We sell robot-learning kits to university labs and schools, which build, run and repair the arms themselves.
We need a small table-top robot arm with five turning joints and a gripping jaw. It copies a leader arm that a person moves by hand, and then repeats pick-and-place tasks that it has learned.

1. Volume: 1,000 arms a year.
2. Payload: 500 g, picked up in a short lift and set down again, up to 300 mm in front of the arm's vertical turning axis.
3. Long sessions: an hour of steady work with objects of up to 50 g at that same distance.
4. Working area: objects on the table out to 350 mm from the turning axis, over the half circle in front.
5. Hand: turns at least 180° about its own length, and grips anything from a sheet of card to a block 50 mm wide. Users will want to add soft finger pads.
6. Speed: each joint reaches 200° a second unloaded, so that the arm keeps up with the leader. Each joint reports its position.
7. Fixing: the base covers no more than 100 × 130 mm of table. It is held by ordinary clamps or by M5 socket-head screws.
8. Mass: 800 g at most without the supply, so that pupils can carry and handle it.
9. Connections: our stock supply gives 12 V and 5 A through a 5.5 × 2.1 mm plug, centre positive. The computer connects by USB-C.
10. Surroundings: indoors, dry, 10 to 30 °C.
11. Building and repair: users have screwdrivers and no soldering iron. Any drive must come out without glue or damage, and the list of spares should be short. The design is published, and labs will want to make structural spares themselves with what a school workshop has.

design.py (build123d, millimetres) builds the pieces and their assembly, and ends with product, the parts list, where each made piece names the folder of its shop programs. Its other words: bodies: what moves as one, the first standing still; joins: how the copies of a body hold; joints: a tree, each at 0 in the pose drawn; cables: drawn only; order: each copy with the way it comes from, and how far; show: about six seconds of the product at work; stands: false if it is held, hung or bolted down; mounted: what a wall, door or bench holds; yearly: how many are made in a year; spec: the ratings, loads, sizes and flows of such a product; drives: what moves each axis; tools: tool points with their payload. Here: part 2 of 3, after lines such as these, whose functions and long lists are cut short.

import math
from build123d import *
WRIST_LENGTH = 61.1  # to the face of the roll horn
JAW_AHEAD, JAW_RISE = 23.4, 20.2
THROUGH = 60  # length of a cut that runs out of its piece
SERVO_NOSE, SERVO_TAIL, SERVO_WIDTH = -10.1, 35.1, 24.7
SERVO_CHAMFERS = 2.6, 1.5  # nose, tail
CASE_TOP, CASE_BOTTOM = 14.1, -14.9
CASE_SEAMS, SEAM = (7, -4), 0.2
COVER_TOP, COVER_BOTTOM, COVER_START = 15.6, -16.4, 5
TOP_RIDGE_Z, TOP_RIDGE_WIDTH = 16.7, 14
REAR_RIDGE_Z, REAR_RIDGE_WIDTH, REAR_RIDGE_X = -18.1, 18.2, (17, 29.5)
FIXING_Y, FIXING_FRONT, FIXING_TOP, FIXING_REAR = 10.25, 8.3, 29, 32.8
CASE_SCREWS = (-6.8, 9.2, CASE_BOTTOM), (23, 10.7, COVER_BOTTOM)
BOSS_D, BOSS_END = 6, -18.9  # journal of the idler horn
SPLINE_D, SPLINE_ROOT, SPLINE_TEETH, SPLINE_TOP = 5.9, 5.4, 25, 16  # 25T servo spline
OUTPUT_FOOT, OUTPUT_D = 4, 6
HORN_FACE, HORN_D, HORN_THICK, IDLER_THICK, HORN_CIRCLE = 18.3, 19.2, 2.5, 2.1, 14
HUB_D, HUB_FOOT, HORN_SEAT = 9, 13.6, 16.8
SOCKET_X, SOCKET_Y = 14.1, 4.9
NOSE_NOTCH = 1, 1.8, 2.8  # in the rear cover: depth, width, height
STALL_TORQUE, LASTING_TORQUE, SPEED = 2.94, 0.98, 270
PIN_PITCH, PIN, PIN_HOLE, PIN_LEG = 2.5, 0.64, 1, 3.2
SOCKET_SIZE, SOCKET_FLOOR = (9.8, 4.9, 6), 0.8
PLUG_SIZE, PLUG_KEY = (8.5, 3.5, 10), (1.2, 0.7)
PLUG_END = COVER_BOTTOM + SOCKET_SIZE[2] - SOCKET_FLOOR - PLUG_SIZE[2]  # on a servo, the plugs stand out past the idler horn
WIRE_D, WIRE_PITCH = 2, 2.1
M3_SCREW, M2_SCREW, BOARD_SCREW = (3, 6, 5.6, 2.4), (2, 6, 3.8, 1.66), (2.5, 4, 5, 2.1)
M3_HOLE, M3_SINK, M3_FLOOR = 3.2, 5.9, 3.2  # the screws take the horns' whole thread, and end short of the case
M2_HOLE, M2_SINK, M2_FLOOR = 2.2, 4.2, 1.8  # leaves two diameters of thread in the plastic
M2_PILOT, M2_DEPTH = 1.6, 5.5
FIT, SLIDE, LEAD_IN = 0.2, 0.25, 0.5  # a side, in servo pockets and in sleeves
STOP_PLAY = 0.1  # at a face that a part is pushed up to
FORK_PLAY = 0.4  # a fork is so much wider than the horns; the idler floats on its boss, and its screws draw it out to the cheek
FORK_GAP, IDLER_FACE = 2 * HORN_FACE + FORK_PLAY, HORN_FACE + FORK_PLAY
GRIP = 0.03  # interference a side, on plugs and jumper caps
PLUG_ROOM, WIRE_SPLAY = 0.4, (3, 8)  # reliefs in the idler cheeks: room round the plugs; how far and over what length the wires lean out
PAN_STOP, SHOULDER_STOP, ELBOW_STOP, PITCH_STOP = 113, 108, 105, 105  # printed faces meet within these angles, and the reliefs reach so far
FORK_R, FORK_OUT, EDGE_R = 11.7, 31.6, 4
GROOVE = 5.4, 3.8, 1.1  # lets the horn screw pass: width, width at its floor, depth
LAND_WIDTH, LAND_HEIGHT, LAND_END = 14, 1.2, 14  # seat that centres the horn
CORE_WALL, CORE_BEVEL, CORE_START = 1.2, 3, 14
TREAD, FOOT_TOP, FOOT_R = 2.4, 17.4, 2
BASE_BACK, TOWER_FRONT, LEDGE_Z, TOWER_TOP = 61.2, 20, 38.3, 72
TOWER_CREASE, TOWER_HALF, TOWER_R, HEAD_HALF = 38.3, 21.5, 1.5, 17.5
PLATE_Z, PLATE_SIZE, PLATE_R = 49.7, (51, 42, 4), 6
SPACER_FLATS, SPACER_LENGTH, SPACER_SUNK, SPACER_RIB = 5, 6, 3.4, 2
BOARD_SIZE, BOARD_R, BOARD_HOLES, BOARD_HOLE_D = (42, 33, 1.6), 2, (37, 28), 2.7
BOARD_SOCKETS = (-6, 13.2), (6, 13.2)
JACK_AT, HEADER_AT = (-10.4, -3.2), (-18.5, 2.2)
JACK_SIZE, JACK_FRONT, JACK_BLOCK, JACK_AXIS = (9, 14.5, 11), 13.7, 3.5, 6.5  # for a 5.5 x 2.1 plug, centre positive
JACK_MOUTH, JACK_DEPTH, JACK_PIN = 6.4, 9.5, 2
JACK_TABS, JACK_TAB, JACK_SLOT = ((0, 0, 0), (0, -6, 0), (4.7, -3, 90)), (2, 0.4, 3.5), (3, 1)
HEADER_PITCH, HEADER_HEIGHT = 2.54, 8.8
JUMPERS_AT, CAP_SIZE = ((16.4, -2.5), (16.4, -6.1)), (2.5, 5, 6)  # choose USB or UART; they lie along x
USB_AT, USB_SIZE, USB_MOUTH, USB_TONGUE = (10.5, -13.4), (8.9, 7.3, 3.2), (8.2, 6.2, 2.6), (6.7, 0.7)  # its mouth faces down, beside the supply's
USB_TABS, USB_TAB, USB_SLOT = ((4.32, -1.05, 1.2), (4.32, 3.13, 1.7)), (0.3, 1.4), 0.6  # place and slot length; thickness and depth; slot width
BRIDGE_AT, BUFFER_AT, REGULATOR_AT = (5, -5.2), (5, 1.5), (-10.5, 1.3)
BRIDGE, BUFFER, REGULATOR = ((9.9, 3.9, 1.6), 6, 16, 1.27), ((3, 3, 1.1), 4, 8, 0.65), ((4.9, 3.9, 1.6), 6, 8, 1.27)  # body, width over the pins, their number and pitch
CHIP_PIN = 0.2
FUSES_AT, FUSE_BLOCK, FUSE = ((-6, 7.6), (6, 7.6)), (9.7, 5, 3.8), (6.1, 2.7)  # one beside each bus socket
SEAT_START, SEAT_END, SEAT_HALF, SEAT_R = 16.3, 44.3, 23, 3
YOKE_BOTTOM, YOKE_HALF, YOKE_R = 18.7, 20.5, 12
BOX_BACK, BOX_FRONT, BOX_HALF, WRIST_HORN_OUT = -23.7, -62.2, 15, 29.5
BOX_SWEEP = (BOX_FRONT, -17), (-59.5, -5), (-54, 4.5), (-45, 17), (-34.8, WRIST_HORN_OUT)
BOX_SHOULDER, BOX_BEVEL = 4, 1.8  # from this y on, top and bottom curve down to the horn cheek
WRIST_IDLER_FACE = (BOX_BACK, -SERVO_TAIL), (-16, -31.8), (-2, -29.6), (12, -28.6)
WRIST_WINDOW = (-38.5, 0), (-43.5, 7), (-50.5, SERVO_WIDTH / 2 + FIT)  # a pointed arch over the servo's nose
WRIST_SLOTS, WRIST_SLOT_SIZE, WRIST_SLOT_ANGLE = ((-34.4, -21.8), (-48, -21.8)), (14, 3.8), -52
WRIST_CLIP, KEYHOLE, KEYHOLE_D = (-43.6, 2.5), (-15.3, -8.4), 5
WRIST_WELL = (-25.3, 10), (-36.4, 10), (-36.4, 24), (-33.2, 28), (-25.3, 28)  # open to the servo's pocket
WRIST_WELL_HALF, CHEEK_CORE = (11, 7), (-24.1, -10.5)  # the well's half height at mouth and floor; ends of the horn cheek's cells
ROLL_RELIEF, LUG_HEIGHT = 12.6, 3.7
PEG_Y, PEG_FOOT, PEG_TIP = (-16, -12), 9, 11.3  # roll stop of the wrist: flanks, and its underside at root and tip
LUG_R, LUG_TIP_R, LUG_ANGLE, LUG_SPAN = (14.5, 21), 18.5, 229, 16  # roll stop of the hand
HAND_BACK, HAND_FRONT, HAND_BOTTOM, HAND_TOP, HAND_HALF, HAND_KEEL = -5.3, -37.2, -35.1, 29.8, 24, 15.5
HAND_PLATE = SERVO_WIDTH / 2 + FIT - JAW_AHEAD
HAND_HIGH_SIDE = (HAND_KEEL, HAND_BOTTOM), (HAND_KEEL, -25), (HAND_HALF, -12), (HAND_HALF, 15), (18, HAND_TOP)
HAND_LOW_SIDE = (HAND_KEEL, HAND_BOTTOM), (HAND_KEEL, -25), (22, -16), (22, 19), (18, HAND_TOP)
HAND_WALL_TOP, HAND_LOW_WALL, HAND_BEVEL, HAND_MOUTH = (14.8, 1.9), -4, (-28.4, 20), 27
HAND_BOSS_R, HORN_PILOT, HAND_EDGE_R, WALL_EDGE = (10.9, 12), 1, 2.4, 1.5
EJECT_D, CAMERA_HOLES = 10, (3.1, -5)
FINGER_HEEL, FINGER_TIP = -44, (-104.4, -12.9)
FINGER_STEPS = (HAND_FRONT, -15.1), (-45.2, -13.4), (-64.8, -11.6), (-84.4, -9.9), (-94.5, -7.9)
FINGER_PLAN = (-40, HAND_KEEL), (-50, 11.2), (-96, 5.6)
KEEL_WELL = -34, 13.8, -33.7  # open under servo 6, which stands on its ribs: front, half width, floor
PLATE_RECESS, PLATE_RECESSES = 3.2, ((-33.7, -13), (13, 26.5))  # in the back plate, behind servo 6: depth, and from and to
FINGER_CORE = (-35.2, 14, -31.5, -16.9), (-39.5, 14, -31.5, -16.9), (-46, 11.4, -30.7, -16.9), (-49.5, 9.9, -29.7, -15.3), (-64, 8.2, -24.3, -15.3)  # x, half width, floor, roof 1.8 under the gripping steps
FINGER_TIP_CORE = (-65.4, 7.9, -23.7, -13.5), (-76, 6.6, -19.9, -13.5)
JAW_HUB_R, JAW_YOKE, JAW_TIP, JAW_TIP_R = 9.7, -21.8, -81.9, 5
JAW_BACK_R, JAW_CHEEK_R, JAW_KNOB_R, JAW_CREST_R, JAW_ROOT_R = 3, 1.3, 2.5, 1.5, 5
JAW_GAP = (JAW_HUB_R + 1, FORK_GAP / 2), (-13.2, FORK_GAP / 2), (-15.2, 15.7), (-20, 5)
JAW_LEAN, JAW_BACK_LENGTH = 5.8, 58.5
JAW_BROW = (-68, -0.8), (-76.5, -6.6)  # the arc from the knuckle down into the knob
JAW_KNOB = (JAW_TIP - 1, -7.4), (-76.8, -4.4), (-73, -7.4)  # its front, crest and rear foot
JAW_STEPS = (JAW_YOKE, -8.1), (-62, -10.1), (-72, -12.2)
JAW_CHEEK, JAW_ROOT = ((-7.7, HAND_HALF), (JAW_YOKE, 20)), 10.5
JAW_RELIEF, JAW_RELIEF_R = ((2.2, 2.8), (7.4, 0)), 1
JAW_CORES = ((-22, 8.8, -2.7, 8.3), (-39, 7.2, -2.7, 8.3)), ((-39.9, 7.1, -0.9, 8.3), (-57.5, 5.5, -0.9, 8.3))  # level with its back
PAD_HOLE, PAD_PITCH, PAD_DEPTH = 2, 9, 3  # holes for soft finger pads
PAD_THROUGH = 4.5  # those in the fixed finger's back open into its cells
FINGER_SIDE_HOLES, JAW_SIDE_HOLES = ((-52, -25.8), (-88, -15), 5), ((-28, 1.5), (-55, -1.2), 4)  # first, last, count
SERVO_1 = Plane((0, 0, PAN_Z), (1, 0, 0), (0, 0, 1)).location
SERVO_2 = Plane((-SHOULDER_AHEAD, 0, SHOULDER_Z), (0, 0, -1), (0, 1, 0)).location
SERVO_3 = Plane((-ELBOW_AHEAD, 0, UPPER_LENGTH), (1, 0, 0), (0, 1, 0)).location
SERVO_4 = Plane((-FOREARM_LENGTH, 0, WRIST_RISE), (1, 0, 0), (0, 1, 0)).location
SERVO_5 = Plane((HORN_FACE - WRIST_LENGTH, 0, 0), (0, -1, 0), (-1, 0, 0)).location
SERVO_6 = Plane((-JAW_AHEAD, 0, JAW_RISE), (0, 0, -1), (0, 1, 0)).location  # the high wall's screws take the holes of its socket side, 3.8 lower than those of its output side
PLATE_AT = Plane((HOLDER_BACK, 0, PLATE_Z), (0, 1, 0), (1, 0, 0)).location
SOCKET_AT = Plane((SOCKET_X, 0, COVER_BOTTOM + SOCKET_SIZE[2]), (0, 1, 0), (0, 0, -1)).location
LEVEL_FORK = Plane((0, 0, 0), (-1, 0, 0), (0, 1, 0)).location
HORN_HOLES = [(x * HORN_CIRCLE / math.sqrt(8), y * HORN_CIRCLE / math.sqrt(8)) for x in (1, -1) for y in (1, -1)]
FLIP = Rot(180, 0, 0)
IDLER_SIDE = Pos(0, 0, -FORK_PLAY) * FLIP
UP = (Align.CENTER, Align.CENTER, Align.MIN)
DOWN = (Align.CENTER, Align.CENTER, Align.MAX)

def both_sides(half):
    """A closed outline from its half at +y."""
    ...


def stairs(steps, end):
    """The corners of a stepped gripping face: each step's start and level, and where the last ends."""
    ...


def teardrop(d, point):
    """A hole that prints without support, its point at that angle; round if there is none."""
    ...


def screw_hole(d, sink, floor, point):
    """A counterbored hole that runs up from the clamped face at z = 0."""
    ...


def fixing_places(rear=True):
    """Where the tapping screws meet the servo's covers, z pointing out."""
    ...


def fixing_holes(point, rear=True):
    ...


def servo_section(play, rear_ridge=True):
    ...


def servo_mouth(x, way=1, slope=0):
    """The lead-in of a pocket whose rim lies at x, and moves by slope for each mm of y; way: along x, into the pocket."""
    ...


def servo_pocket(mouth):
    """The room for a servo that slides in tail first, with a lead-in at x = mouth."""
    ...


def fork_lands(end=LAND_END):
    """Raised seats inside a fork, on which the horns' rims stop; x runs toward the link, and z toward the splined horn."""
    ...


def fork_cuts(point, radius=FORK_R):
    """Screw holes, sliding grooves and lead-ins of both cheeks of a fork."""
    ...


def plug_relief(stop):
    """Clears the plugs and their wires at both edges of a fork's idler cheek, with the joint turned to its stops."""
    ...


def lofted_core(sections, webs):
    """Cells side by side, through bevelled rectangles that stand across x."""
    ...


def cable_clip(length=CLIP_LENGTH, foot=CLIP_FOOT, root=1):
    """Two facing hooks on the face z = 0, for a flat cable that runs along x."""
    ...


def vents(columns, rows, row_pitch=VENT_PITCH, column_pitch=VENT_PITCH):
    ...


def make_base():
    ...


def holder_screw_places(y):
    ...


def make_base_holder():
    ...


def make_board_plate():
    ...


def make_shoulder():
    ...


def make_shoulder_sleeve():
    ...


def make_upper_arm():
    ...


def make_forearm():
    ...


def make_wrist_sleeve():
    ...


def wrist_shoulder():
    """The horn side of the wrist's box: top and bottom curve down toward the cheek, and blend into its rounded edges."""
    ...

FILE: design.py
def make_wrist():
    tip = WRIST_IDLER_FACE[-1][0]
    with BuildPart() as box:
        with Locations((BOX_BACK, BOX_SHOULDER, 0)):
            Box(BOX_BACK - BOX_FRONT, BOX_SHOULDER + SERVO_TAIL, 2 * BOX_HALF, align=(Align.MAX, Align.MAX, Align.CENTER))
        add(wrist_shoulder())
        with BuildSketch(Plane.XZ):  # the back edges are bevelled down to the cheeks
            Polygon(*both_sides([(BOX_BACK + BOX_BEVEL, 2 * FORK_R - BOX_HALF), (BOX_BACK - 2 * BOX_BEVEL, 2 * BOX_HALF - FORK_R), (2 * BOX_FRONT, 2 * BOX_HALF)]), align=None)
        extrude(amount=THROUGH, both=True, mode=Mode.INTERSECT)
    with BuildPart() as wrist:
        with BuildSketch():  # fork
            with BuildLine():
                Spline(*WRIST_IDLER_FACE)
                Polyline(WRIST_IDLER_FACE[-1], (tip, WRIST_HORN_OUT), (BOX_FRONT, WRIST_HORN_OUT), (BOX_FRONT, 0), (BOX_BACK, 0), WRIST_IDLER_FACE[0])
            make_face()
        extrude(amount=FORK_R + 1, both=True)
        with BuildSketch(Plane.XZ):
            Circle(FORK_R)
            Rectangle(THROUGH, 2 * FORK_R, align=(Align.MAX, Align.CENTER))
        extrude(amount=THROUGH, both=True, mode=Mode.INTERSECT)
        fillet(wrist.edges().filter_by(lambda e: abs(e.center().Y) > HORN_FACE and e.bounding_box().size.X > 1), EDGE_R)
        with Locations((BOX_BACK, -FORK_PLAY / 2, 0)):
            Box(THROUGH, FORK_GAP, THROUGH, align=(Align.MIN, Align.CENTER, Align.CENTER), mode=Mode.SUBTRACT)
        add(box.part)
        with BuildSketch():  # the front sweeps round to the horn cheek
            with BuildLine():
                Spline(*BOX_SWEEP, tangents=((0, 1), (0.63, 0.78)))
                Polyline(BOX_SWEEP[-1], (0, WRIST_HORN_OUT), (0, THROUGH), (BOX_FRONT - 2, THROUGH), (BOX_FRONT - 2, BOX_SWEEP[0][1]), BOX_SWEEP[0])
            make_face()
        extrude(amount=THROUGH, both=True, mode=Mode.SUBTRACT)
        extrude(SERVO_5 * Pos(SERVO_NOSE, 0, 0) * servo_section(FIT), THROUGH, (0, -1, 0), mode=Mode.SUBTRACT)
        with Locations(SERVO_5):
            add(servo_mouth(SERVO_TAIL, -1), mode=Mode.SUBTRACT)
            with Locations((-BOSS_D / 2 - FIT, 0, BOSS_END - SLIDE)):  # ways for the idler boss and the spline
                Box(THROUGH, BOSS_D + 2 * SLIDE, TOP_RIDGE_Z + 1 - BOSS_END, align=(Align.MIN, Align.CENTER, Align.MIN), mode=Mode.SUBTRACT)
            with Locations((0, 0, CASE_TOP)):
                Cylinder(ROLL_RELIEF, THROUGH, align=UP, mode=Mode.SUBTRACT)
            with Locations((SEAT_START + 1, 0, COVER_BOTTOM)):  # window to the plugs
                Box(SEAT_START + 1 - SERVO_NOSE, 2 * FIXING_Y + 1, REAR_RIDGE_WIDTH / 4, align=(Align.MAX, Align.CENTER, Align.MAX), mode=Mode.SUBTRACT)
            add(fixing_holes(0, False), mode=Mode.SUBTRACT)
        with BuildSketch(Plane.XZ):
            with BuildLine():
                ThreePointArc(*WRIST_WINDOW)
                Polyline(WRIST_WINDOW[-1], (BOX_FRONT, WRIST_WINDOW[-1][1]), (BOX_FRONT, 0))
                mirror(about=Plane.XZ)
            make_face()
        extrude(amount=-THROUGH, mode=Mode.SUBTRACT)
        with BuildPart(mode=Mode.SUBTRACT):
            with BuildSketch():
                Polygon(*WRIST_WELL, align=None)
            extrude(amount=BOX_HALF, both=True)
            with BuildSketch(Plane.YZ):
                Polygon(*both_sides([(WRIST_WELL[0][1], WRIST_WELL_HALF[0]), (HORN_FACE, FORK_R - CORE_WALL), (WRIST_WELL[-1][1], WRIST_WELL_HALF[1])]), align=None)
            extrude(amount=-THROUGH, mode=Mode.INTERSECT)
        cells = [(x, FORK_R - CORE_WALL, HORN_FACE + CORE_WALL, WRIST_HORN_OUT - CORE_WALL) for x in CHEEK_CORE]
        add(lofted_core(cells, 1), rotation=(-90, 0, 0), mode=Mode.SUBTRACT)
        partition = Plane((CHEEK_CORE[0], (HORN_FACE + WRIST_HORN_OUT) / 2, 0), (0, 1, 0), (-1, 0, 0))
        extrude(partition * vents(2, 1), CORE_WALL, mode=Mode.SUBTRACT)  # the cheek's cells open into the well
        with BuildSketch():  # two slanted slots through top and bottom
            with Locations(WRIST_SLOTS):
                long, wide = WRIST_SLOT_SIZE
                Polygon(*both_sides([(-long / 2, wide / 2), (long / 2 - 1, wide / 2), (long / 2 + 1, 0)]), rotation=WRIST_SLOT_ANGLE, align=None)
        extrude(amount=THROUGH, both=True, mode=Mode.SUBTRACT)
        with BuildSketch(Plane.XZ.offset(IDLER_FACE)):  # cable keyhole
            with Locations(KEYHOLE):
                Circle(KEYHOLE_D / 2)
                Rectangle(WIRE_D + FIT, FORK_R, align=(Align.CENTER, Align.MAX))
        extrude(amount=THROUGH, mode=Mode.SUBTRACT)
        with Locations(LEVEL_FORK):
            add(fork_lands(LAND_END - 2))
            add(fork_cuts(None), mode=Mode.SUBTRACT)
            add(plug_relief(PITCH_STOP), mode=Mode.SUBTRACT)
        with BuildSketch(Plane.XZ.offset(-PEG_Y[1])) as peg:  # roll stop, flush with the top
            root, crest = BOX_FRONT + 1, BOX_FRONT - LUG_HEIGHT
            Polygon((root, BOX_HALF), (crest, BOX_HALF), (crest, PEG_TIP), (BOX_FRONT, PEG_FOOT), (root, PEG_FOOT), align=None)
            fillet(peg.vertices().group_by(Axis.X)[0], 2 * LEAD_IN)
        extrude(amount=PEG_Y[1] - PEG_Y[0])
        with Locations((*WRIST_CLIP, BOX_HALF + 1)):
            add(cable_clip(foot=6, root=2))
    return wrist.part


def finger_plan(half, tip):
    """A tapering finger seen from above, closed by a round nose at x = tip."""
    with BuildSketch() as plan:
        with BuildLine():
            Polyline(*[(x, -y) for x, y in reversed(half)], *half)
            x, y = half[-1]
            flank = (Vector(half[-1]) - Vector(half[-2])).normalized()
            Spline((x, y), (tip, 0), (x, -y), tangents=(flank, (0, -1), (-flank.X, flank.Y)))
        make_face()
    return plan.sketch


def pad_holes(start, end, first, count):
    """Places along a finger's back, given by two points of its side view; z points out."""
    along = (Vector(end[0], 0, end[1]) - Vector(start[0], 0, start[1])).normalized()
    return [Plane(Vector(start[0], 0, start[1]) + along * (first + k * PAD_PITCH), along, along.cross(Vector(0, 1, 0))) for k in range(count)]


def side_holes(row, plan):
    """Places along a finger's flank at +y, whose plan ends with the flank's two corners; z points out."""
    first, last, count = row
    (x0, y0), (x1, y1) = plan[-2:]
    spots = [Vector(first) + (Vector(last) - Vector(first)) * k / (count - 1) for k in range(count)]
    return [Plane((p.X, y0 + (y1 - y0) * (p.X - x0) / (x1 - x0) + LEAD_IN, p.Y), z_dir=(0, 1, 0)) for p in spots]


def plug_way():
    """The plug of servo 6 slides down a recess inside the high wall, and its wires lie in a notch of the rim."""
    with BuildPart() as way:
        with Locations((SOCKET_X + PLUG_SIZE[1] / 2 + PLUG_ROOM, SOCKET_Y - PLUG_SIZE[0] / 2 - PLUG_ROOM, PLUG_END - PLUG_ROOM)):
            Box(SERVO_WIDTH, SERVO_WIDTH, -PLUG_END, align=(Align.MAX, Align.MIN, Align.MIN))
        with BuildSketch() as notch:
            with Locations((SOCKET_X + WIRE_D / 2 + FIT, SOCKET_Y - PIN_PITCH - WIRE_D / 2 - FIT)):
                Rectangle(SERVO_WIDTH, SERVO_WIDTH, align=(Align.MAX, Align.MIN))
            fillet(notch.vertices(), WIRE_D / 2 + FIT)
        extrude(amount=-THROUGH)
    return way.part


def make_fixed_jaw():
    heel = (FINGER_HEEL, HAND_BOTTOM)
    with BuildPart() as hand:
        with BuildSketch(Plane.XZ):  # finger
            Polygon((HAND_FRONT, HAND_BOTTOM), *stairs(FINGER_STEPS, FINGER_TIP[0] - 1), (FINGER_TIP[0] - 1, FINGER_TIP[1] + 0.4), heel, align=None)
        extrude(amount=HAND_HALF, both=True)
        extrude(finger_plan([(HAND_FRONT, HAND_KEEL), *FINGER_PLAN], FINGER_TIP[0]), THROUGH, both=True, mode=Mode.INTERSECT)
        with BuildSketch(Plane.YZ.offset(HAND_BACK)) as section:  # cradle
            Polygon(*HAND_LOW_SIDE, *[(-y, z) for y, z in reversed(HAND_HIGH_SIDE)], align=None)
            fillet(section.vertices().group_by(Axis.Y)[-1], EDGE_R + 2)
        extrude(amount=HAND_FRONT - HAND_BACK)
        backs = [f for f in hand.faces() if f.geom_type == GeomType.PLANE and f.normal_at().Z < -0.9]
        fillet([e for f in backs for e in f.edges() if e.bounding_box().size.X > FIT], HAND_EDGE_R)
        fillet(hand.faces().sort_by(Axis.X)[-1].outer_wire().edges(), FOOT_R)
        with BuildSketch(Plane.XZ) as above:  # the high wall slopes under the moving jaw, and the back plate's crown is round
            crown = HAND_TOP + FIT
            Polygon((HAND_PLATE, HAND_WALL_TOP[0]), (HAND_PLATE, crown), (0, crown), (0, THROUGH), (HAND_FRONT, THROUGH), (HAND_FRONT, HAND_WALL_TOP[1]), align=None)
            fillet(above.vertices().sort_by_distance((HAND_PLATE, crown))[0], HAND_EDGE_R)
        extrude(amount=THROUGH, both=True, mode=Mode.SUBTRACT)
        with Locations((HAND_PLATE, 0, HAND_LOW_WALL)):  # the cable passes over the low wall
            Box(THROUGH, THROUGH, THROUGH, align=(Align.MAX, Align.MIN, Align.MIN), mode=Mode.SUBTRACT)
        with BuildSketch(Plane.XY.offset(HAND_HIGH_SIDE[1][1])):
            Polygon((HAND_BEVEL[0], -HAND_HALF), (HAND_FRONT, -HAND_BEVEL[1]), (HAND_FRONT, -HAND_HALF), align=None)
        extrude(amount=THROUGH, mode=Mode.SUBTRACT)
        rims = hand.edges().filter_by(lambda e: abs(e.center().Y) > HAND_KEEL + 1 and e.center().X < HAND_PLATE - 1)
        fillet(rims.filter_by(lambda e: e.bounding_box().min.Z > HAND_LOW_WALL - FIT or e.center().X < HAND_FRONT + FIT), WALL_EDGE)
        with Locations(SERVO_6):
            add(servo_pocket(None), mode=Mode.SUBTRACT)
            add(fixing_holes(180), mode=Mode.SUBTRACT)
        slope = (HAND_WALL_TOP[1] - HAND_WALL_TOP[0]) / (HAND_PLATE - HAND_FRONT)
        high_rim = JAW_RISE - HAND_WALL_TOP[0] - slope * (HAND_PLATE + JAW_AHEAD)
        for mouth, side in ((servo_mouth(high_rim, 1, -slope), Align.MAX), (servo_mouth(JAW_RISE - HAND_LOW_WALL), Align.MIN)):  # lead-ins on both walls
            with BuildPart(mode=Mode.SUBTRACT):
                with Locations(SERVO_6):
                    add(mouth)
                with Locations((HAND_PLATE, 0, 0)):
                    Box(THROUGH, THROUGH, THROUGH, align=(Align.MAX, side, Align.CENTER), mode=Mode.INTERSECT)
        with Locations((HAND_FRONT, 0, JAW_RISE - SERVO_TAIL)):
            Box(FORK_R, HAND_MOUTH, THROUGH, align=UP, mode=Mode.SUBTRACT)
        with Locations((-JAW_AHEAD, 0, 0)):  # to push the servo out
            Cylinder(EJECT_D / 2, THROUGH, align=DOWN, mode=Mode.SUBTRACT)
        with Locations([Plane((-JAW_AHEAD, 0, z), z_dir=(0, -1, 0)) for z in CAMERA_HOLES]):  # for a camera bracket
            Cylinder(M3_HOLE / 2, THROUGH, align=UP, mode=Mode.SUBTRACT)
        with Locations(SERVO_6):
            add(plug_way(), mode=Mode.SUBTRACT)
        with Locations(Plane((HORN_PILOT, 0, 0), (0, 0, 1), (-1, 0, 0))):  # boss on the roll horn: 4 x M3 on a 14 mm circle
            Cone(*HAND_BOSS_R, HORN_PILOT - HAND_BACK, align=UP)
            Cone(HORN_D / 2 + FIT + LEAD_IN / 2, HORN_D / 2 + FIT, HORN_PILOT, align=UP, mode=Mode.SUBTRACT)
            Cylinder(GROOVE[0] / 2, HORN_PILOT + GROOVE[2], align=UP, mode=Mode.SUBTRACT)
            with Locations([(x, y, HORN_PILOT) for x, y in HORN_HOLES]):
                add(screw_hole(M3_HOLE, M3_SINK, M3_FLOOR, 0), mode=Mode.SUBTRACT)
        with BuildSketch(Plane.XZ.rotated((LUG_ANGLE - LUG_SPAN / 2, 0, 0))):  # roll stop, with a sloping back
            Polygon((HAND_BACK, LUG_R[0]), (HAND_BACK + LUG_HEIGHT, LUG_R[0]), (HAND_BACK + LUG_HEIGHT, LUG_TIP_R), (HAND_BACK, LUG_R[1]), align=None)
        revolve(axis=Axis.X, revolution_arc=LUG_SPAN)
        with Locations(Plane(((HAND_BACK + HAND_PLATE) / 2 - 0.7, HAND_LOW_SIDE[2][0], 5), (1, 0, 0), (0, 1, 0))):
            add(cable_clip(4.2, 6))
        with Locations(pad_holes(heel, FINGER_TIP, 7, 6), (FINGER_HEEL + 4, 0, HAND_BOTTOM)):
            Hole(PAD_HOLE / 2, PAD_THROUGH)
        with Locations(side_holes(FINGER_SIDE_HOLES, FINGER_PLAN)):
            Cylinder(PAD_HOLE / 2, PAD_DEPTH, align=DOWN, mode=Mode.SUBTRACT)
        with BuildSketch(Plane.XY.offset(KEEL_WELL[2])):
            Polygon(*both_sides([(HAND_PLATE, KEEL_WELL[1]), KEEL_WELL[:2]]), align=None)
            with Locations((-JAW_AHEAD, 0)):
                Circle(EJECT_D / 2 + CORE_WALL, mode=Mode.SUBTRACT)
                Rectangle(THROUGH, CORE_WALL, mode=Mode.SUBTRACT)
        extrude(amount=JAW_RISE - SERVO_TAIL - KEEL_WELL[2], mode=Mode.SUBTRACT)
        with BuildSketch(Plane.XZ):
            for low, high in PLATE_RECESSES:
                Polygon((HAND_PLATE, low), (HAND_PLATE + PLATE_RECESS, low), (HAND_PLATE + PLATE_RECESS, high - PLATE_RECESS), (HAND_PLATE, high), align=None)
        extrude(amount=KEEL_WELL[1], both=True, mode=Mode.SUBTRACT)
        add([lofted_core(FINGER_CORE, 2), lofted_core(FINGER_TIP_CORE, 0)], mode=Mode.SUBTRACT)
        x, _, floor, roof = FINGER_CORE[0]
        extrude(Plane((x, 0, (floor + roof) / 2), (0, 0, 1), (1, 0, 0)) * vents(3, 1), CORE_WALL, mode=Mode.SUBTRACT)  # the finger's cells open into the well
    return hand.part


def jaw_flank():
    """The two ends of the moving finger's flank at +y: at the yoke, and where it runs into the round tip."""
    reach = JAW_YOKE - JAW_TIP - JAW_TIP_R
    lean = math.atan2(JAW_ROOT, reach) - math.asin(JAW_TIP_R / math.hypot(JAW_ROOT, reach))
    return (JAW_YOKE, JAW_ROOT), (JAW_TIP + JAW_TIP_R * (1 - math.sin(lean)), JAW_TIP_R * math.cos(lean))


def jaw_plan():
    """The moving finger seen from above, flaring into the yoke."""
    root, nose = jaw_flank()
    flare = JAW_ROOT + JAW_ROOT_R
    with BuildSketch() as plan:
        Polygon(*both_sides([(JAW_YOKE + JAW_ROOT_R, flare), (JAW_YOKE, flare), root, nose]), align=None)
        fillet(plan.vertices().filter_by(lambda v: abs(abs(v.Y) - JAW_ROOT) < FIT), JAW_ROOT_R)
        with Locations((JAW_TIP + JAW_TIP_R, 0)):
            Circle(JAW_TIP_R)
    return plan.sketch

def make_moving_jaw():
    crown, knuckle = [tuple(Vector(x, JAW_HUB_R).rotate(Axis.Z, JAW_LEAN))[:2] for x in (0, -JAW_BACK_LENGTH)]
    pad = JAW_STEPS[-1][1]
    with BuildPart() as finger:
        with BuildSketch(Plane.XZ):
            with BuildLine():
                ThreePointArc(knuckle, *JAW_BROW)
                Polyline(JAW_BROW[-1], *reversed(stairs(JAW_STEPS, JAW_BROW[-1][0])), (0, JAW_STEPS[0][1]), crown, knuckle)
            make_face()
        extrude(amount=HAND_HALF, both=True)
        extrude(jaw_plan(), THROUGH, both=True, mode=Mode.INTERSECT)
        backs = [f for f in finger.faces() if f.normal_at().Z > 0.6]
        fillet([e for f in backs for e in f.edges() if e.center().X < JAW_YOKE + FIT and abs(e.center().Y) > 1], JAW_BACK_R)
    with BuildPart() as knob:
        with BuildSketch(Plane.XZ):
            front, crest, foot = JAW_KNOB
            beyond = Vector(crest) + (Vector(crest) - Vector(front))
            Polygon(front, (front[0], pad), (beyond.X, pad), beyond, align=None)
        extrude(amount=HAND_HALF, both=True)
        extrude(jaw_plan(), THROUGH, both=True, mode=Mode.INTERSECT)
        fillet(knob.faces().sort_by(Axis.Z)[-1].edges().sort_by(Axis.X)[:-1], JAW_KNOB_R)
        with BuildSketch(Plane.XZ):
            Polygon(front, (front[0], pad), (foot[0], pad), foot, crest, (front[0], crest[1]), align=None)
        extrude(amount=HAND_HALF, both=True, mode=Mode.INTERSECT)
        slope = knob.faces().sort_by(lambda f: f.normal_at().X)[-2]
        fillet(slope.edges().sort_by(Axis.Z)[1:], JAW_CREST_R)
    with BuildPart() as jaw:
        with BuildSketch(Plane.XZ):  # fork
            Polygon(crown, knuckle, (knuckle[0], -JAW_HUB_R), (0, -JAW_HUB_R), align=None)
            Circle(JAW_HUB_R)
        extrude(amount=HAND_HALF + 1, both=True)
        with BuildSketch() as plan:
            Polygon(*both_sides([(JAW_HUB_R + 1, HAND_HALF), *JAW_CHEEK]), align=None)
            fillet(plan.vertices().group_by(Axis.X)[0], JAW_BACK_R)
        extrude(amount=THROUGH, both=True, mode=Mode.INTERSECT)
        fillet(jaw.edges().filter_by(lambda e: e.center().X < JAW_CHEEK[0][0] - 1 and abs(e.center().Z) > EDGE_R), JAW_CHEEK_R)
        add([finger.part, knob.part])
        with BuildSketch(Pos(0, -FORK_PLAY / 2, 0)) as gap:
            Polygon(*both_sides(JAW_GAP), align=None)
            fillet(gap.vertices().group_by(Axis.X)[0], YOKE_R)
        extrude(amount=THROUGH, both=True, mode=Mode.SUBTRACT)
        with BuildSketch(Plane.XZ.offset(IDLER_FACE + M3_FLOOR), Plane.XZ.offset(-HORN_FACE - M3_FLOOR - FORK_R)) as relief:  # round the rear screws
            Polygon(*both_sides([(FORK_R, FORK_R), (JAW_RELIEF[0][0], FORK_R), *JAW_RELIEF]), align=None)
            fillet(relief.vertices().filter_by(lambda v: abs(v.Y) < EDGE_R), JAW_RELIEF_R)
        extrude(amount=FORK_R, mode=Mode.SUBTRACT)
        with Locations(LEVEL_FORK):
            add(fork_lands(LAND_END - 2))
            add(fork_cuts(-90, JAW_HUB_R), mode=Mode.SUBTRACT)
        extrude(LEVEL_FORK * teardrop(M3_HOLE, -90), THROUGH, both=True, mode=Mode.SUBTRACT)
        with Locations(pad_holes(knuckle, crown, 4, 4), pad_holes(JAW_BROW[0], knuckle, 4, 1)):
            Cylinder(PAD_HOLE / 2, 2 * PAD_DEPTH, mode=Mode.SUBTRACT)
        with Locations(side_holes(JAW_SIDE_HOLES, jaw_flank())):
            Cylinder(PAD_HOLE / 2, PAD_DEPTH, align=DOWN, mode=Mode.SUBTRACT)
    with BuildPart() as levelled:  # the flat of its back is the piece's datum
        add(jaw.part, rotation=(0, JAW_LEAN, 0))
        add([lofted_core(sections, 0) for sections in JAW_CORES], mode=Mode.SUBTRACT)
    return levelled.part


def board_drills():
    """Centre, length, width and angle of the holes that the separately drawn connectors stand in."""
    drills = [((x + k * PIN_PITCH, y), PIN_HOLE, PIN_HOLE, 0) for x, y in BOARD_SOCKETS for k in (-1, 0, 1)]
    drills += [((HEADER_AT[0], HEADER_AT[1] + k * HEADER_PITCH), PIN_HOLE, PIN_HOLE, 0) for k in (-1, 0, 1)]
    drills += [((x + k * HEADER_PITCH, y), PIN_HOLE, PIN_HOLE, 0) for x, y in JUMPERS_AT for k in (-1, 0, 1)]
    drills += [((USB_AT[0] + side * x, USB_AT[1] + y), long, USB_SLOT, 90) for x, y, long in USB_TABS for side in (1, -1)]
    return drills + [((JACK_AT[0] + x, JACK_AT[1] + y), *JACK_SLOT, angle) for x, y, angle in JACK_TABS]


def make_adapter_board():
    with BuildPart() as board:
        with BuildSketch():
            RectangleRounded(*BOARD_SIZE[:2], BOARD_R)
            with GridLocations(*BOARD_HOLES, 2, 2):
                Circle(BOARD_HOLE_D / 2, mode=Mode.SUBTRACT)
            for centre, long, wide, angle in board_drills():
                with Locations(centre):
                    if long > wide:
                        SlotOverall(long, wide, rotation=angle, mode=Mode.SUBTRACT)
                    else:
                        Circle(wide / 2, mode=Mode.SUBTRACT)
        extrude(amount=BOARD_SIZE[2])
    return board.part


# Bought pieces.
def make_servo_case():
    half = SERVO_WIDTH / 2
    with BuildPart() as case:
        with BuildSketch(Plane.XY.offset(COVER_BOTTOM)) as plan:
            Polygon(*both_sides([(SERVO_NOSE, half), (SERVO_TAIL, half)]), align=None)
            chamfer(plan.vertices().group_by(Axis.X)[0], SERVO_CHAMFERS[0])
            chamfer(plan.vertices().group_by(Axis.X)[-1], SERVO_CHAMFERS[1])
        extrude(amount=COVER_TOP - COVER_BOTTOM)
        with BuildSketch(*[Plane.XY.offset(z) for z in CASE_SEAMS]):  # seams of the three layers
            add(plan.sketch_local)
            add(offset(plan.sketch_local, -SEAM, mode=Mode.PRIVATE), mode=Mode.SUBTRACT)
        extrude(amount=SEAM, mode=Mode.SUBTRACT)
        with Locations((SERVO_TAIL, 0, COVER_TOP)):
            Box(SERVO_TAIL - FIXING_FRONT, TOP_RIDGE_WIDTH, TOP_RIDGE_Z - COVER_TOP, align=(Align.MAX, Align.CENTER, Align.MIN))
        with BuildSketch(Plane.XY.offset(REAR_RIDGE_Z)) as ridge:
            Polygon(*both_sides([(x, REAR_RIDGE_WIDTH / 2) for x in REAR_RIDGE_X]), align=None)
            chamfer(ridge.vertices(), 1)
        extrude(amount=COVER_BOTTOM - REAR_RIDGE_Z)
        with BuildSketch(Plane.XY.offset(CASE_TOP), Plane.XY.offset(CASE_BOTTOM - FORK_R)):  # room for both horns
            Circle(HORN_D / 2 + LEAD_IN)
            with Locations((COVER_START, 0)):
                Rectangle(THROUGH, THROUGH, align=(Align.MAX, Align.CENTER))
        extrude(amount=FORK_R, mode=Mode.SUBTRACT)
        with Locations((0, 0, CASE_BOTTOM)):
            Cylinder(BOSS_D / 2, CASE_BOTTOM - BOSS_END, align=DOWN)
        chamfer(case.edges().group_by(Axis.Z)[0], 1)
        with Locations((0, 0, CASE_TOP)):
            CounterBoreHole(OUTPUT_D / 2 + 0.03, HUB_D / 2 + LEAD_IN, CASE_TOP - HUB_FOOT + 0.3, CASE_TOP - OUTPUT_FOOT)
        with Locations((SERVO_NOSE, 0, CASE_BOTTOM)):
            Box(*NOSE_NOTCH, align=(Align.MIN, Align.CENTER, Align.MIN), mode=Mode.SUBTRACT)
        with Locations(SOCKET_AT):
            Box(SOCKET_SIZE[0] + 2 * SOCKET_Y, *SOCKET_SIZE[1:], align=UP, mode=Mode.SUBTRACT)
        with Locations(fixing_places(), [Pos(FIXING_FRONT, y, z) * turn for y in (FIXING_Y, -FIXING_Y) for z, turn in ((COVER_TOP + FIT, Rot()), (COVER_BOTTOM - FIT, FLIP))]):
            Cylinder(M2_PILOT / 2, M2_DEPTH, align=DOWN, mode=Mode.SUBTRACT)
        with Locations([(x, side * y, z) for x, y, z in CASE_SCREWS for side in (1, -1)]):  # sunk heads of the case screws
            Cylinder(1.3, 1.2, align=UP, mode=Mode.SUBTRACT)
            Cone(0.7, 1.1, 1.2, align=UP)
    return case.part


def spline():
    corners = [Vector((SPLINE_ROOT if k % 2 else SPLINE_D) / 2, 0).rotate(Axis.Z, 180 * k / SPLINE_TEETH) for k in range(2 * SPLINE_TEETH)]
    with BuildSketch() as teeth:
        Polygon(*corners, align=None)
    return teeth.sketch


def make_servo_output():
    with BuildPart() as output:
        with Locations((0, 0, OUTPUT_FOOT)):
            Cylinder(OUTPUT_D / 2, HUB_FOOT - OUTPUT_FOOT, align=UP)
        extrude(Pos(0, 0, HUB_FOOT) * spline(), SPLINE_TOP - HUB_FOOT)
        with Locations((0, 0, SPLINE_TOP)):
            Cylinder(M3_SCREW[0] / 2, M3_SCREW[1] + 1, align=DOWN, mode=Mode.SUBTRACT)
    return output.part


def horn_disc(thick, hub):
    """A disc under z = HORN_FACE with four tapped holes, and its hub down to z = hub."""
    with BuildPart() as horn:
        with Locations((0, 0, HORN_FACE)):
            Cylinder(HORN_D / 2, thick, align=DOWN)
            chamfer(horn.edges().filter_by(GeomType.CIRCLE), 0.3)
            Cylinder(HUB_D / 2, HORN_FACE - hub, align=DOWN)
            with Locations(HORN_HOLES):
                Hole(M3_SCREW[0] / 2, thick)
    return horn.part


def make_splined_horn():
    with BuildPart() as horn:
        add(horn_disc(HORN_THICK, HUB_FOOT))
        extrude(Pos(0, 0, HUB_FOOT) * spline(), SPLINE_TOP - HUB_FOOT, mode=Mode.SUBTRACT)
        with Locations((0, 0, HORN_FACE)):
            CounterBoreHole(M3_HOLE / 2, M3_SINK / 2, HORN_FACE - HORN_SEAT)
    return horn.part


def make_idler_horn():
    with BuildPart() as horn:
        add(horn_disc(IDLER_THICK, STOP_PLAY - CASE_BOTTOM))
        Cylinder(BOSS_D / 2 + 0.04, THROUGH, mode=Mode.SUBTRACT)
    return horn.part


def plug_section(grip=0):
    with BuildSketch() as section:
        Rectangle(PLUG_SIZE[0] - 2 * grip, PLUG_SIZE[1] - 2 * grip)
        Rectangle(PLUG_KEY[0], PLUG_SIZE[1] / 2 + PLUG_KEY[1], align=(Align.CENTER, Align.MAX))  # key
    return section.sketch


def bus_socket(legs):
    with BuildPart() as socket:
        Box(*SOCKET_SIZE, align=UP)
        extrude(Pos(0, 0, SOCKET_FLOOR) * plug_section(GRIP), SOCKET_SIZE[2], mode=Mode.SUBTRACT)
        with Locations((0, 0, -legs)), GridLocations(PIN_PITCH, 0, 3, 1):
            Box(PIN, PIN, legs + SOCKET_SIZE[2] - 2, align=UP)
    return socket.part


def make_servo_socket():
    with BuildPart() as sockets:
        with GridLocations(2 * SOCKET_Y, 0, 2, 1):
            add(bus_socket(0))
    return sockets.part


def make_board_socket():
    return bus_socket(PIN_LEG)


def make_bus_plug():
    with BuildPart() as plug:
        extrude(plug_section(), SOCKET_SIZE[2] - SOCKET_FLOOR)
        Box(*PLUG_SIZE, align=UP)
        with GridLocations(PIN_PITCH, 0, 3, 1):
            Box(PIN, PIN, PLUG_SIZE[2], align=UP, mode=Mode.SUBTRACT)
        with Locations((0, 0, PLUG_SIZE[2])), GridLocations(PIN_PITCH, 0, 3, 1):
            Hole(WIRE_D / 2, 2.5)
    return plug.part


def make_barrel_socket():
    wide, long, high = JACK_SIZE
    with BuildPart() as jack:
        with BuildSketch(Plane.XZ.offset(JACK_FRONT)):
            Rectangle(wide, JACK_AXIS, align=(Align.CENTER, Align.MIN))
            with Locations((0, JACK_AXIS)):
                Circle(high - JACK_AXIS - LEAD_IN)
        extrude(amount=-long)
        with Locations((0, -JACK_FRONT, 0)):
            Box(wide, JACK_BLOCK, high, align=(Align.CENTER, Align.MIN, Align.MIN))
        with BuildSketch(Plane.XZ.offset(JACK_FRONT)):
            with Locations((0, JACK_AXIS)):
                Circle(JACK_MOUTH / 2)
                Circle(JACK_PIN / 2, mode=Mode.SUBTRACT)
        extrude(amount=-JACK_DEPTH, mode=Mode.SUBTRACT)
        with Locations([Pos(x, y, 0) * Rot(0, 0, angle) for x, y, angle in JACK_TABS]):
            Box(*JACK_TAB[:2], 2 * JACK_TAB[2])
    return jack.part


def make_pin_header():
    with BuildPart() as header:
        Box(HEADER_PITCH, 3 * HEADER_PITCH, HEADER_PITCH, align=UP)
        with Locations((0, 0, -PIN_LEG)), GridLocations(0, HEADER_PITCH, 1, 3):
            Box(PIN, PIN, PIN_LEG + HEADER_HEIGHT, align=UP)
    return header.part


def make_jumper_cap():
    with BuildPart() as cap:
        Box(*CAP_SIZE, align=UP)
        with GridLocations(0, HEADER_PITCH, 1, 2):
            Box(PIN - GRIP, PIN - GRIP, CAP_SIZE[2], align=UP, mode=Mode.SUBTRACT)
    return cap.part


def make_usb_socket():
    wide, long, high = USB_SIZE
    with BuildPart() as socket:
        with BuildSketch(Plane.XZ.offset(long / 2)):
            with Locations((0, high / 2)):
                RectangleRounded(wide, high, high / 2 - 0.1)
        extrude(amount=-long)
        with BuildSketch(Plane.XZ.offset(long / 2)):
            with Locations((0, high / 2)):
                RectangleRounded(USB_MOUTH[0], USB_MOUTH[2], USB_MOUTH[2] / 2 - 0.1)
                Rectangle(*USB_TONGUE, mode=Mode.SUBTRACT)
        extrude(amount=-USB_MOUTH[1], mode=Mode.SUBTRACT)
        for x, y, slot in USB_TABS:
            with Locations((x, y, 0), (-x, y, 0)):
                Box(USB_TAB[0], slot - 2 * FIT, 2 * USB_TAB[1])
    return socket.part


def flat_chip(body, span, pins, pitch):
    """A chip that is soldered flat on the board, with half its pins along each side."""
    with BuildPart() as chip:
        Box(*body, align=UP)
        with GridLocations(pitch, 0, pins // 2, 1):
            Box(pitch / 3, span, CHIP_PIN, align=UP)
    return chip.part


def make_serial_bridge():
    return flat_chip(*BRIDGE)


def make_bus_buffer():
    return flat_chip(*BUFFER)


def make_regulator():
    return flat_chip(*REGULATOR)


def make_board_fuse():
    """A block that is soldered to the board, with its fuse pressed in from above."""
    with BuildPart() as block:
        Box(*FUSE_BLOCK, align=UP)
        with BuildSketch(Plane.XY.offset(FUSE_BLOCK[2])):
            Rectangle(FUSE[0] + 2 * FIT, FUSE[1] + 2 * FIT)
            Rectangle(*FUSE, mode=Mode.SUBTRACT)
        extrude(amount=-FUSE[1], mode=Mode.SUBTRACT)
    return block.part


def make_spacer():
    with BuildPart() as spacer:
        with BuildSketch():
            RegularPolygon(SPACER_FLATS / 2, 6, major_radius=False, rotation=30)
            Circle(BOARD_SCREW[0] / 2, mode=Mode.SUBTRACT)
        extrude(amount=SPACER_LENGTH)
    return spacer.part


def pan_screw(d, length, head, height, point):
    """A pan head screw with a cross recess; point: the length and end diameter of its tip."""
    with BuildPart() as screw:
        with BuildSketch(Plane.XZ):
            Polygon((0, -length), (point[1] / 2, -length), (d / 2, point[0] - length), (d / 2, 0), (head / 2, 0), (head / 2, 0.45 * height), (0.4 * head, 0.8 * height), (0.29 * head, height), (0, height), align=None)
        revolve(axis=Axis.Z)
        with BuildSketch(Plane.XZ, Plane.YZ):
            Polygon((-0.27 * head, height), (0.27 * head, height), (0.1 * head, 0.35 * height), (-0.1 * head, 0.35 * height), align=None)
        extrude(amount=0.06 * head, both=True, mode=Mode.SUBTRACT)
    return screw.part


def make_horn_screw():
    return pan_screw(*M3_SCREW, (0.36, 2.3))


def make_servo_screw():
    return pan_screw(*M2_SCREW, (1.6, 0.4))


def make_board_screw():
    return pan_screw(*BOARD_SCREW, (0.3, 1.9))


# Where the links stand, from the base out.
UPPER_AT = Pos(SERVO_2.position)
FOREARM_AT = UPPER_AT * Pos(SERVO_3.position)
WRIST_AT = FOREARM_AT * Pos(SERVO_4.position)
HAND_AT = WRIST_AT * Pos(-WRIST_LENGTH, 0, 0)
JAW_AT = HAND_AT * Pos(SERVO_6.position) * Rot(0, -JAW_LEAN, 0)
SERVOS = [SERVO_1, SERVO_2, UPPER_AT * SERVO_3, FOREARM_AT * SERVO_4, WRIST_AT * SERVO_5, HAND_AT * SERVO_6]
ROLL, JAW = 4, 5  # the roll servo has no idler horn and only two fixing screws
SPACERS = [PLATE_AT * Pos(x * BOARD_HOLES[0] / 2, y * BOARD_HOLES[1] / 2, PLATE_SIZE[2] - SPACER_SUNK) for x in (1, -1) for y in (1, -1)]
BOARD_AT = PLATE_AT * Pos(0, 0, PLATE_SIZE[2] - SPACER_SUNK + SPACER_LENGTH)
BOARD_TOP = BOARD_AT * Pos(0, 0, BOARD_SIZE[2])
JUMPERS = [BOARD_TOP * Pos(at) * Rot(0, 0, 90) for at in JUMPERS_AT]
CENTRE_SCREWS = [servo * Pos(0, 0, HORN_SEAT) for servo in SERVOS]
FORK_SCREWS = [[servo * turn * Pos(x, y, HORN_FACE + M3_FLOOR) for turn in (Rot(), IDLER_SIDE)[:1 if k == ROLL else 2] for x, y in HORN_HOLES] for k, servo in enumerate(SERVOS)]
CASE_FIXINGS = [[servo * place * Pos(0, 0, M2_FLOOR) for place in fixing_places(k != ROLL)] for k, servo in enumerate(SERVOS)]
PORTS = [servo * SOCKET_AT * Pos(x, 0, 0) for servo in SERVOS for x in (SOCKET_Y, -SOCKET_Y)]
PLUGS = [place * Pos(0, 0, SOCKET_FLOOR) for place in (*PORTS[:-1], BOARD_TOP * Pos(BOARD_SOCKETS[1]))]

if __name__ == "__main__":
    case, output, socket, plug = make_servo_case(), make_servo_output(), make_servo_socket(), make_bus_plug()
    horn, idler, spacer, board_socket = make_splined_horn(), make_idler_horn(), make_spacer(), make_board_socket()
    horn_screw, servo_screw, board_screw = make_horn_screw(), make_servo_screw(), make_board_screw()
    header, cap, fuse = make_pin_header(), make_jumper_cap(), make_board_fuse()
    assembly = Compound(children=[
        Location() * make_base(),  # Base-1
        Location() * make_base_holder(),  # Base holder-1
        PLATE_AT * make_board_plate(),  # Board plate-1
        Location() * make_shoulder(),  # Shoulder-1
        SERVOS[1] * make_shoulder_sleeve(),  # Shoulder sleeve-1
        UPPER_AT * make_upper_arm(),  # Upper arm-1
        FOREARM_AT * make_forearm(),  # Forearm-1
        SERVOS[3] * make_wrist_sleeve(),  # Wrist sleeve-1
        WRIST_AT * make_wrist(),  # Wrist-1
        HAND_AT * make_fixed_jaw(),  # Fixed jaw-1
        JAW_AT * make_moving_jaw(),  # Moving jaw-1
        BOARD_AT * make_adapter_board(),  # Adapter board-1
        *[servo * case for servo in SERVOS],  # Servo case
        *[servo * output for servo in SERVOS],  # Servo output
        *[servo * SOCKET_AT * socket for servo in SERVOS],  # Servo socket
        *[servo * horn for servo in SERVOS],  # Splined horn
        *[servo * IDLER_SIDE * idler for k, servo in enumerate(SERVOS) if k != ROLL],  # Idler horn
        *[place * horn_screw for place in CENTRE_SCREWS],  # Horn screw
        *[place * horn_screw for places in FORK_SCREWS for place in places],  # Horn screw
        *[place * servo_screw for places in CASE_FIXINGS for place in places],  # Servo screw
        *[place * servo_screw for place in holder_screw_places(HEAD_HALF + SLIDE + M2_FLOOR)],  # Servo screw
        *[place * plug for place in PLUGS],  # Bus plug
        *[place * spacer for place in SPACERS],  # Spacer
        *[place * Pos(0, 0, SPACER_LENGTH + BOARD_SIZE[2]) * board_screw for place in SPACERS],  # Board screw
        *[BOARD_TOP * Pos(at) * board_socket for at in BOARD_SOCKETS],  # Board socket
        BOARD_TOP * Pos(JACK_AT) * make_barrel_socket(),  # Barrel socket-1
        BOARD_TOP * Pos(USB_AT) * make_usb_socket(),  # USB socket-1
        BOARD_TOP * Pos(BRIDGE_AT) * make_serial_bridge(),  # Serial bridge-1
        BOARD_TOP * Pos(BUFFER_AT) * make_bus_buffer(),  # Bus buffer-1
        BOARD_TOP * Pos(REGULATOR_AT) * make_regulator(),  # Regulator-1
        *[BOARD_TOP * Pos(at) * fuse for at in FUSES_AT],  # Board fuse
        *[place * header for place in (BOARD_TOP * Pos(HEADER_AT), *JUMPERS)],  # Pin header
        *[place * Pos(0, HEADER_PITCH / 2, HEADER_PITCH) * cap for place in JUMPERS],  # Jumper cap
    ])

LINKS = ["base", "shoulder", "upper arm", "forearm", "wrist", "hand", "jaw"]
# The elbow has 194 degrees; folded, the wrist sleeve comes down on the upper arm. Lugs stop the pan at 113 and the roll at 161.
# The fingertips meet at -11.4, and the jaw is driven on against them to pinch.
JOINTS = [("pan", (-110, 110)), ("shoulder", (-100, 104)), ("elbow", (-90, 104)), ("pitch", (-95, 95)), ("roll", (-160, 160)), ("jaw", (-12, 100))]
AXES = [(0, 0, 1), (0, 1, 0), (0, 1, 0), (0, 1, 0), (1, 0, 0), (0, 1, 0)]
PRINTS = [["Base-1", "Base holder-1", "Board plate-1"], ["Shoulder-1", "Shoulder sleeve-1"], ["Upper arm-1"], ["Forearm-1", "Wrist sleeve-1"], ["Wrist-1"], ["Fixed jaw-1"], ["Moving jaw-1"]]


def copies(piece, groups, first=1):
    """The names of the copies that stand at each group of places."""
    starts = [first + sum(map(len, groups[:k])) for k in range(len(groups))]
    return [[f"{piece}-{start + n}" for n in range(len(group))] for start, group in zip(starts, groups)]


FORK_NAMES = copies("Horn screw", FORK_SCREWS, len(CENTRE_SCREWS) + 1)
*FIXING_NAMES, HOLDER_NAMES = copies("Servo screw", [*CASE_FIXINGS, holder_screw_places(0)])
IDLER_NAMES = copies("Idler horn", [[servo] * (k != ROLL) for k, servo in enumerate(SERVOS)])
PLUG_NAMES = copies("Bus plug", [PLUGS[k:k + 2] for k in range(0, len(PLUGS), 2)])
BOARD_PLUG = PLUG_NAMES[-1].pop()
BOARD_PARTS = ["Board socket-1", "Board socket-2", "Barrel socket-1", "USB socket-1", "Serial bridge-1", "Bus buffer-1", "Regulator-1", "Board fuse-1", "Board fuse-2", "Pin header-1", "Pin header-2", "Pin header-3"]
CAP_NAMES = ["Jumper cap-1", "Jumper cap-2"]


def link_copies(k):
    """A link carries the case of its own servo and the horns of the one before."""
    own = [f"Servo case-{k + 1}", f"Servo socket-{k + 1}", *PLUG_NAMES[k], *FIXING_NAMES[k]] if k < len(SERVOS) else []
    driven = [f"Servo output-{k}", f"Splined horn-{k}", f"Horn screw-{k}", *IDLER_NAMES[k - 1], *FORK_NAMES[k - 1]] if k else []
    return PRINTS[k] + own + driven


def put(names, way, travel=THROUGH):
    return {"put": names, "from": [round(v, 3) for v in way], "travel": travel}


def servo_way(k, x, z):
    return Plane(SERVOS[k]).x_dir * x + Plane(SERVOS[k]).z_dir * z


def fit_servo(k):
    """The servo slides into its pocket and is screwed fast; then come its splined horn and its plugs."""
    out, back = servo_way(k, 0, 1), servo_way(k, 0, -1)
    steps = [put([f"Servo case-{k + 1}", f"Servo output-{k + 1}", f"Servo socket-{k + 1}"], servo_way(k, 1 if k == ROLL else -1, 0), 90), put(FIXING_NAMES[k][:2], out)]
    steps += [put(FIXING_NAMES[k][2:], back)] if k != ROLL else []
    return steps + [put([f"Splined horn-{k + 1}"], out, 20), put([f"Horn screw-{k + 1}"], out, 20), put(PLUG_NAMES[k], back, 7)]


def fit_jaw_servo():
    """The high wall covers the socket of servo 6, so its plug goes in first and slides down with it."""
    servo, *fixings, plug = fit_servo(JAW)
    return [{"group": "jaw servo", "steps": [{"put": servo["put"]}, plug]}, {**servo, "put": ["@jaw servo"]}, *fixings]


def fit_link(k, link, way=None):
    """With the servo's axis level, the idler goes on, its holes in line with the splined horn's; the fork traps it at once, and is screwed to both."""
    return [put(IDLER_NAMES[k], servo_way(k, 0, -1), 8), put([link], way or servo_way(k, -1, 0)), put(FORK_NAMES[k][:4], servo_way(k, 0, 1), 30), put(FORK_NAMES[k][4:], servo_way(k, 0, -1), 30)]


def bus_cable(start, end, points):
    """Black, red and white wire side by side, from plug to plug. Each end: link and plug; each point: link, place, heading, and the way from black to white."""
    ends = [(link, Plane(PLUGS[n] * Pos(0, 0, PLUG_SIZE[2]))) for link, n in (start, end)]
    first, last = [(link, p.origin, p.z_dir * way, p.x_dir * PIN_PITCH) for (link, p), way in zip(ends, (1, -1))]
    route = [first, *[(link, Vector(at), Vector(way).normalized(), Vector(across).normalized() * WIRE_PITCH) for link, at, way, across in points], last]
    return [{"d": WIRE_D, "finish": f"{colour} plastic", "through": [[link, [round(v, 2) for v in at + across * k], [round(v, 3) for v in way]] for link, at, way, across in route]}
            for k, colour in ((-1, "black"), (0, "red"), (1, "white"))]


def tapped(d, pitch, places, top, bottom):
    return [{"male": False, "d": d, "pitch": pitch, "from": [x, y, top], "to": [x, y, bottom]} for x, y in places]


TOOL_POINT = list((HAND_AT * Pos(FINGER_STEPS[-1][0] - 4, 0, FINGER_STEPS[-1][1])).position)  # at the fingertips
PAYLOAD = 0.5
AT_TABLE = {"shoulder": -26, "elbow": 8, "pitch": -70}
SERVO = "bus servo STS3215, 12 V 2.7 A, 345:1, 2.94 N m, 12-bit magnetic encoder"
product = {
    "name": "SO-101 follower arm",
    "yearly": 1000,
    "pieces": {
        **{copy[:-2]: {"folder": copy[:-2].lower().replace(" ", "_"), "material": "PLA", "finish": "white plastic"} for link in PRINTS for copy in link},
        "Adapter board": {"folder": "adapter_board", "material": "FR4", "finish": "black plastic"},
        "Servo case": {"bought": SERVO, "material": "PA6-GF30", "finish": "black plastic", "grams": 52.5},
        "Servo output": {"bought": SERVO, "material": "steel", "finish": "steel", "grams": 2.1, "threads": tapped(3, 0.5, [(0, 0)], SPLINE_TOP, SPLINE_TOP - M3_SCREW[1] - 1)},
        "Servo socket": {"bought": SERVO, "material": "PA6", "finish": "#f1ecd9 plastic", "grams": 0.4},
        "Splined horn": {"bought": "servo disc horn 25T, 19.2 mm, 4 x M3 on 14", "material": "aluminium", "finish": "aluminium", "grams": 1.8, "threads": tapped(3, 0.5, HORN_HOLES, HORN_FACE, HORN_FACE - HORN_THICK)},
        "Idler horn": {"bought": "servo idler disc, 19.2 mm, 4 x M3 on 14", "material": "aluminium", "finish": "aluminium", "grams": 1.4, "threads": tapped(3, 0.5, HORN_HOLES, HORN_FACE, HORN_FACE - IDLER_THICK)},
        "Horn screw": {"bought": "ISO7045 M3x6"},  # bought with a nylon locking patch, which the name leaves out
        "Servo screw": {"bought": "TAPPING 2x6"},
        "Board screw": {"bought": "ISO7045 M2.5x4"},
        "Spacer": {"bought": "hexagon standoff M2.5 x 6, female-female, 5 across flats, brass", "material": "brass", "finish": "brass", "grams": 0.9, "threads": tapped(2.5, 0.45, [(0, 0)], SPACER_LENGTH, 0)},
        "Bus plug": {"bought": "keyed plug 5264, 3 pins, 2.5 mm, 3 A, crimped on the bus cable", "material": "PA6", "finish": "#f1ecd9 plastic", "grams": 0.3},
        "Board socket": {"bought": "keyed socket 5267, 3 pins, 2.5 mm, 3 A, for boards", "material": "PA6", "finish": "#f1ecd9 plastic", "grams": 0.3},
        "Barrel socket": {"bought": "DC barrel socket PJ-102AH, 5.5 x 2.1, for boards, 24 V 5 A", "material": "PBT", "finish": "black plastic", "grams": 1.7},
        "USB socket": {"bought": "USB-C socket, 16 pins, for boards", "material": "steel", "finish": "steel", "grams": 0.6},
        "Serial bridge": {"bought": "USB serial bridge CH343G, SOP-16", "material": "FR4", "finish": "black plastic", "grams": 0.15},
        "Bus buffer": {"bought": "dual bus buffer 74LVC2G241, TSSOP-8", "material": "FR4", "finish": "black plastic", "grams": 0.03},
        "Regulator": {"bought": "5 V regulator 78L05, SO-8, 0.1 A", "material": "FR4", "finish": "black plastic", "grams": 0.08},
        "Board fuse": {"bought": "fuse block for boards, Littelfuse 154 series, with plug-in fuse 3 A", "material": "PBT", "finish": "black plastic", "grams": 0.4},
        "Pin header": {"bought": "pin header 1x3, 2.54 mm pitch, straight", "material": "brass", "finish": "brass", "grams": 0.2},
        "Jumper cap": {"bought": "jumper cap, 2 pins, 2.54 mm pitch, open top, 3 A", "material": "PBT", "finish": "black plastic", "grams": 0.1},
    },
    "bodies": {link: link_copies(k) for k, link in enumerate(LINKS)},
    "joins": [
        ["Board plate-1", "Base holder-1", "snap"],  # crush ribs take up the dovetail's play; the barb holds a tug on the leads, and lets go when its tongue is lifted
        *[[f"Spacer-{n + 1}", "Board plate-1", "press"] for n in range(len(SPACERS))],
        *[[part, "Adapter board-1", "solder"] for part in BOARD_PARTS],
        *[[plug, f"Servo socket-{k + 1}", "press"] for k, plugs in enumerate(PLUG_NAMES) for plug in plugs],
        [BOARD_PLUG, "Board socket-2", "press"],
        *[[cap, header, "press"] for cap, header in zip(CAP_NAMES, BOARD_PARTS[-2:])],
    ],
    "joints": [{"name": name, "type": "hinge", "on": LINKS[k], "moves": LINKS[k + 1], "at": list(SERVOS[k].position), "axis": AXES[k], "range": travel} for k, (name, travel) in enumerate(JOINTS)],
    "drives": [{"joint": name, "by": [f"Servo case-{k + 1}", f"Servo output-{k + 1}"], "rated": LASTING_TORQUE, "peak": STALL_TORQUE, "speed": SPEED, "brake": False} for k, (name, _) in enumerate(JOINTS)],
    # The lasting torque holds 0.12 kg at 320 mm, and the empty arm at full stretch.
    "tools": [{"on": "Fixed jaw-1", "at": TOOL_POINT, "payload_kg": PAYLOAD}],
    # 12 V, 5 A: from a plug-in supply through the barrel socket to both bus sockets of the board, and down the chain to all six servos.
    # 5 V, 0.1 A: from USB-C, or from the board's regulator; it feeds the serial bridge, whose 3.3 V feeds the bus buffers.
    # Each servo has its driver and encoder inside, and draws 2.7 A at stall. The arm has no brake or fan. A stop button on the supply's lead cuts the 12 V, and each bus socket of the board has a 3 A fuse.
    # One socket of the board feeds the whole chain. At the shoulder's lasting torque, with a grip, that is 2.5 A through the 3 A plugs; a lift of 500 g asks at least 4 A, and the computer halts it at 3 A.
    # Each servo lets go after 2 s above 2 A, and is set to cut out at 50 C, under the softening point of its PLA seat.
    # Cable n brings ground (black), 12 V (red) and the half-duplex data line (white) to servo n.
    "cables": [
        *bus_cable(("base", 11), ("base", 0), [  # passes between the supply's plug and the computer's
            ("base", (98, 3, 42), (0, 0, -1), (1, 0, 0)),
            ("base", (BASE_BACK, 0, 16.5), (-1, 0, -0.05), (0, 0.3, -1)),
            ("base", (23, SOCKET_Y, 17.5), (-1, 0, 0.1), (0, 1, 0))]),
        *bus_cable(("base", 1), ("shoulder", 3), [  # up the tower and through the holder's clip, outside the shoulder's sweep; its free loop is 127 mm, and full pan takes 110
            ("base", (18.5, -10.4, 20.7), (0.5, -0.85, 0), (0.05, 0.1, 1)),
            ("base", (23.5, -13.7, 21.4), (0.85, -0.45, 0.35), (-0.3, 0.15, 0.9)),
            ("base", (28, -17.2, 29), (0.1, -0.45, 1), (-0.85, 0.5, 0.2)),
            ("base", (26.3, -21.7, 39.5), (0, 0, 1), (-1, 0.14, 0)),
            ("base", (26.3, -21.7, 54), (0.1, 0, 1), (-1, 0.14, 0)),
            ("base", (35, -23.2, 62), (1, -0.15, 0.55), (-0.5, 0.1, 0.85)),
            ("base", (48, -27, 77), (0, -0.3, 1), (-1, 0, 0)),
            ("shoulder", (4, -40, 88), (-1, 0, 0.2), (-0.2, 0, -1)),
            ("shoulder", (-18, -35, 99), (-0.8, 0.4, 0.6), (-0.6, 0, -0.8))]),
        *bus_cable(("shoulder", 2), ("upper arm", 5), [
            ("shoulder", (-36, -35.5, 109), (-0.1, -0.4, 1), (-1, 0, 0)),
            ("upper arm", (-40.5, -37.5, 155), (0, 0, 1), (-1, 0, 0)),
            ("upper arm", (-43, -48, 205), (-0.1, -0.15, 1), (-1, 0, 0)),
            ("upper arm", (-44.5, -50, 225), (0, 0.1, 1), (-1, 0, 0)),  # outside the elbow's loop
            ("upper arm", (-44.3, -42, 235.3), (0, 1, 0.3), (-0.8, 0.2, -0.6))]),
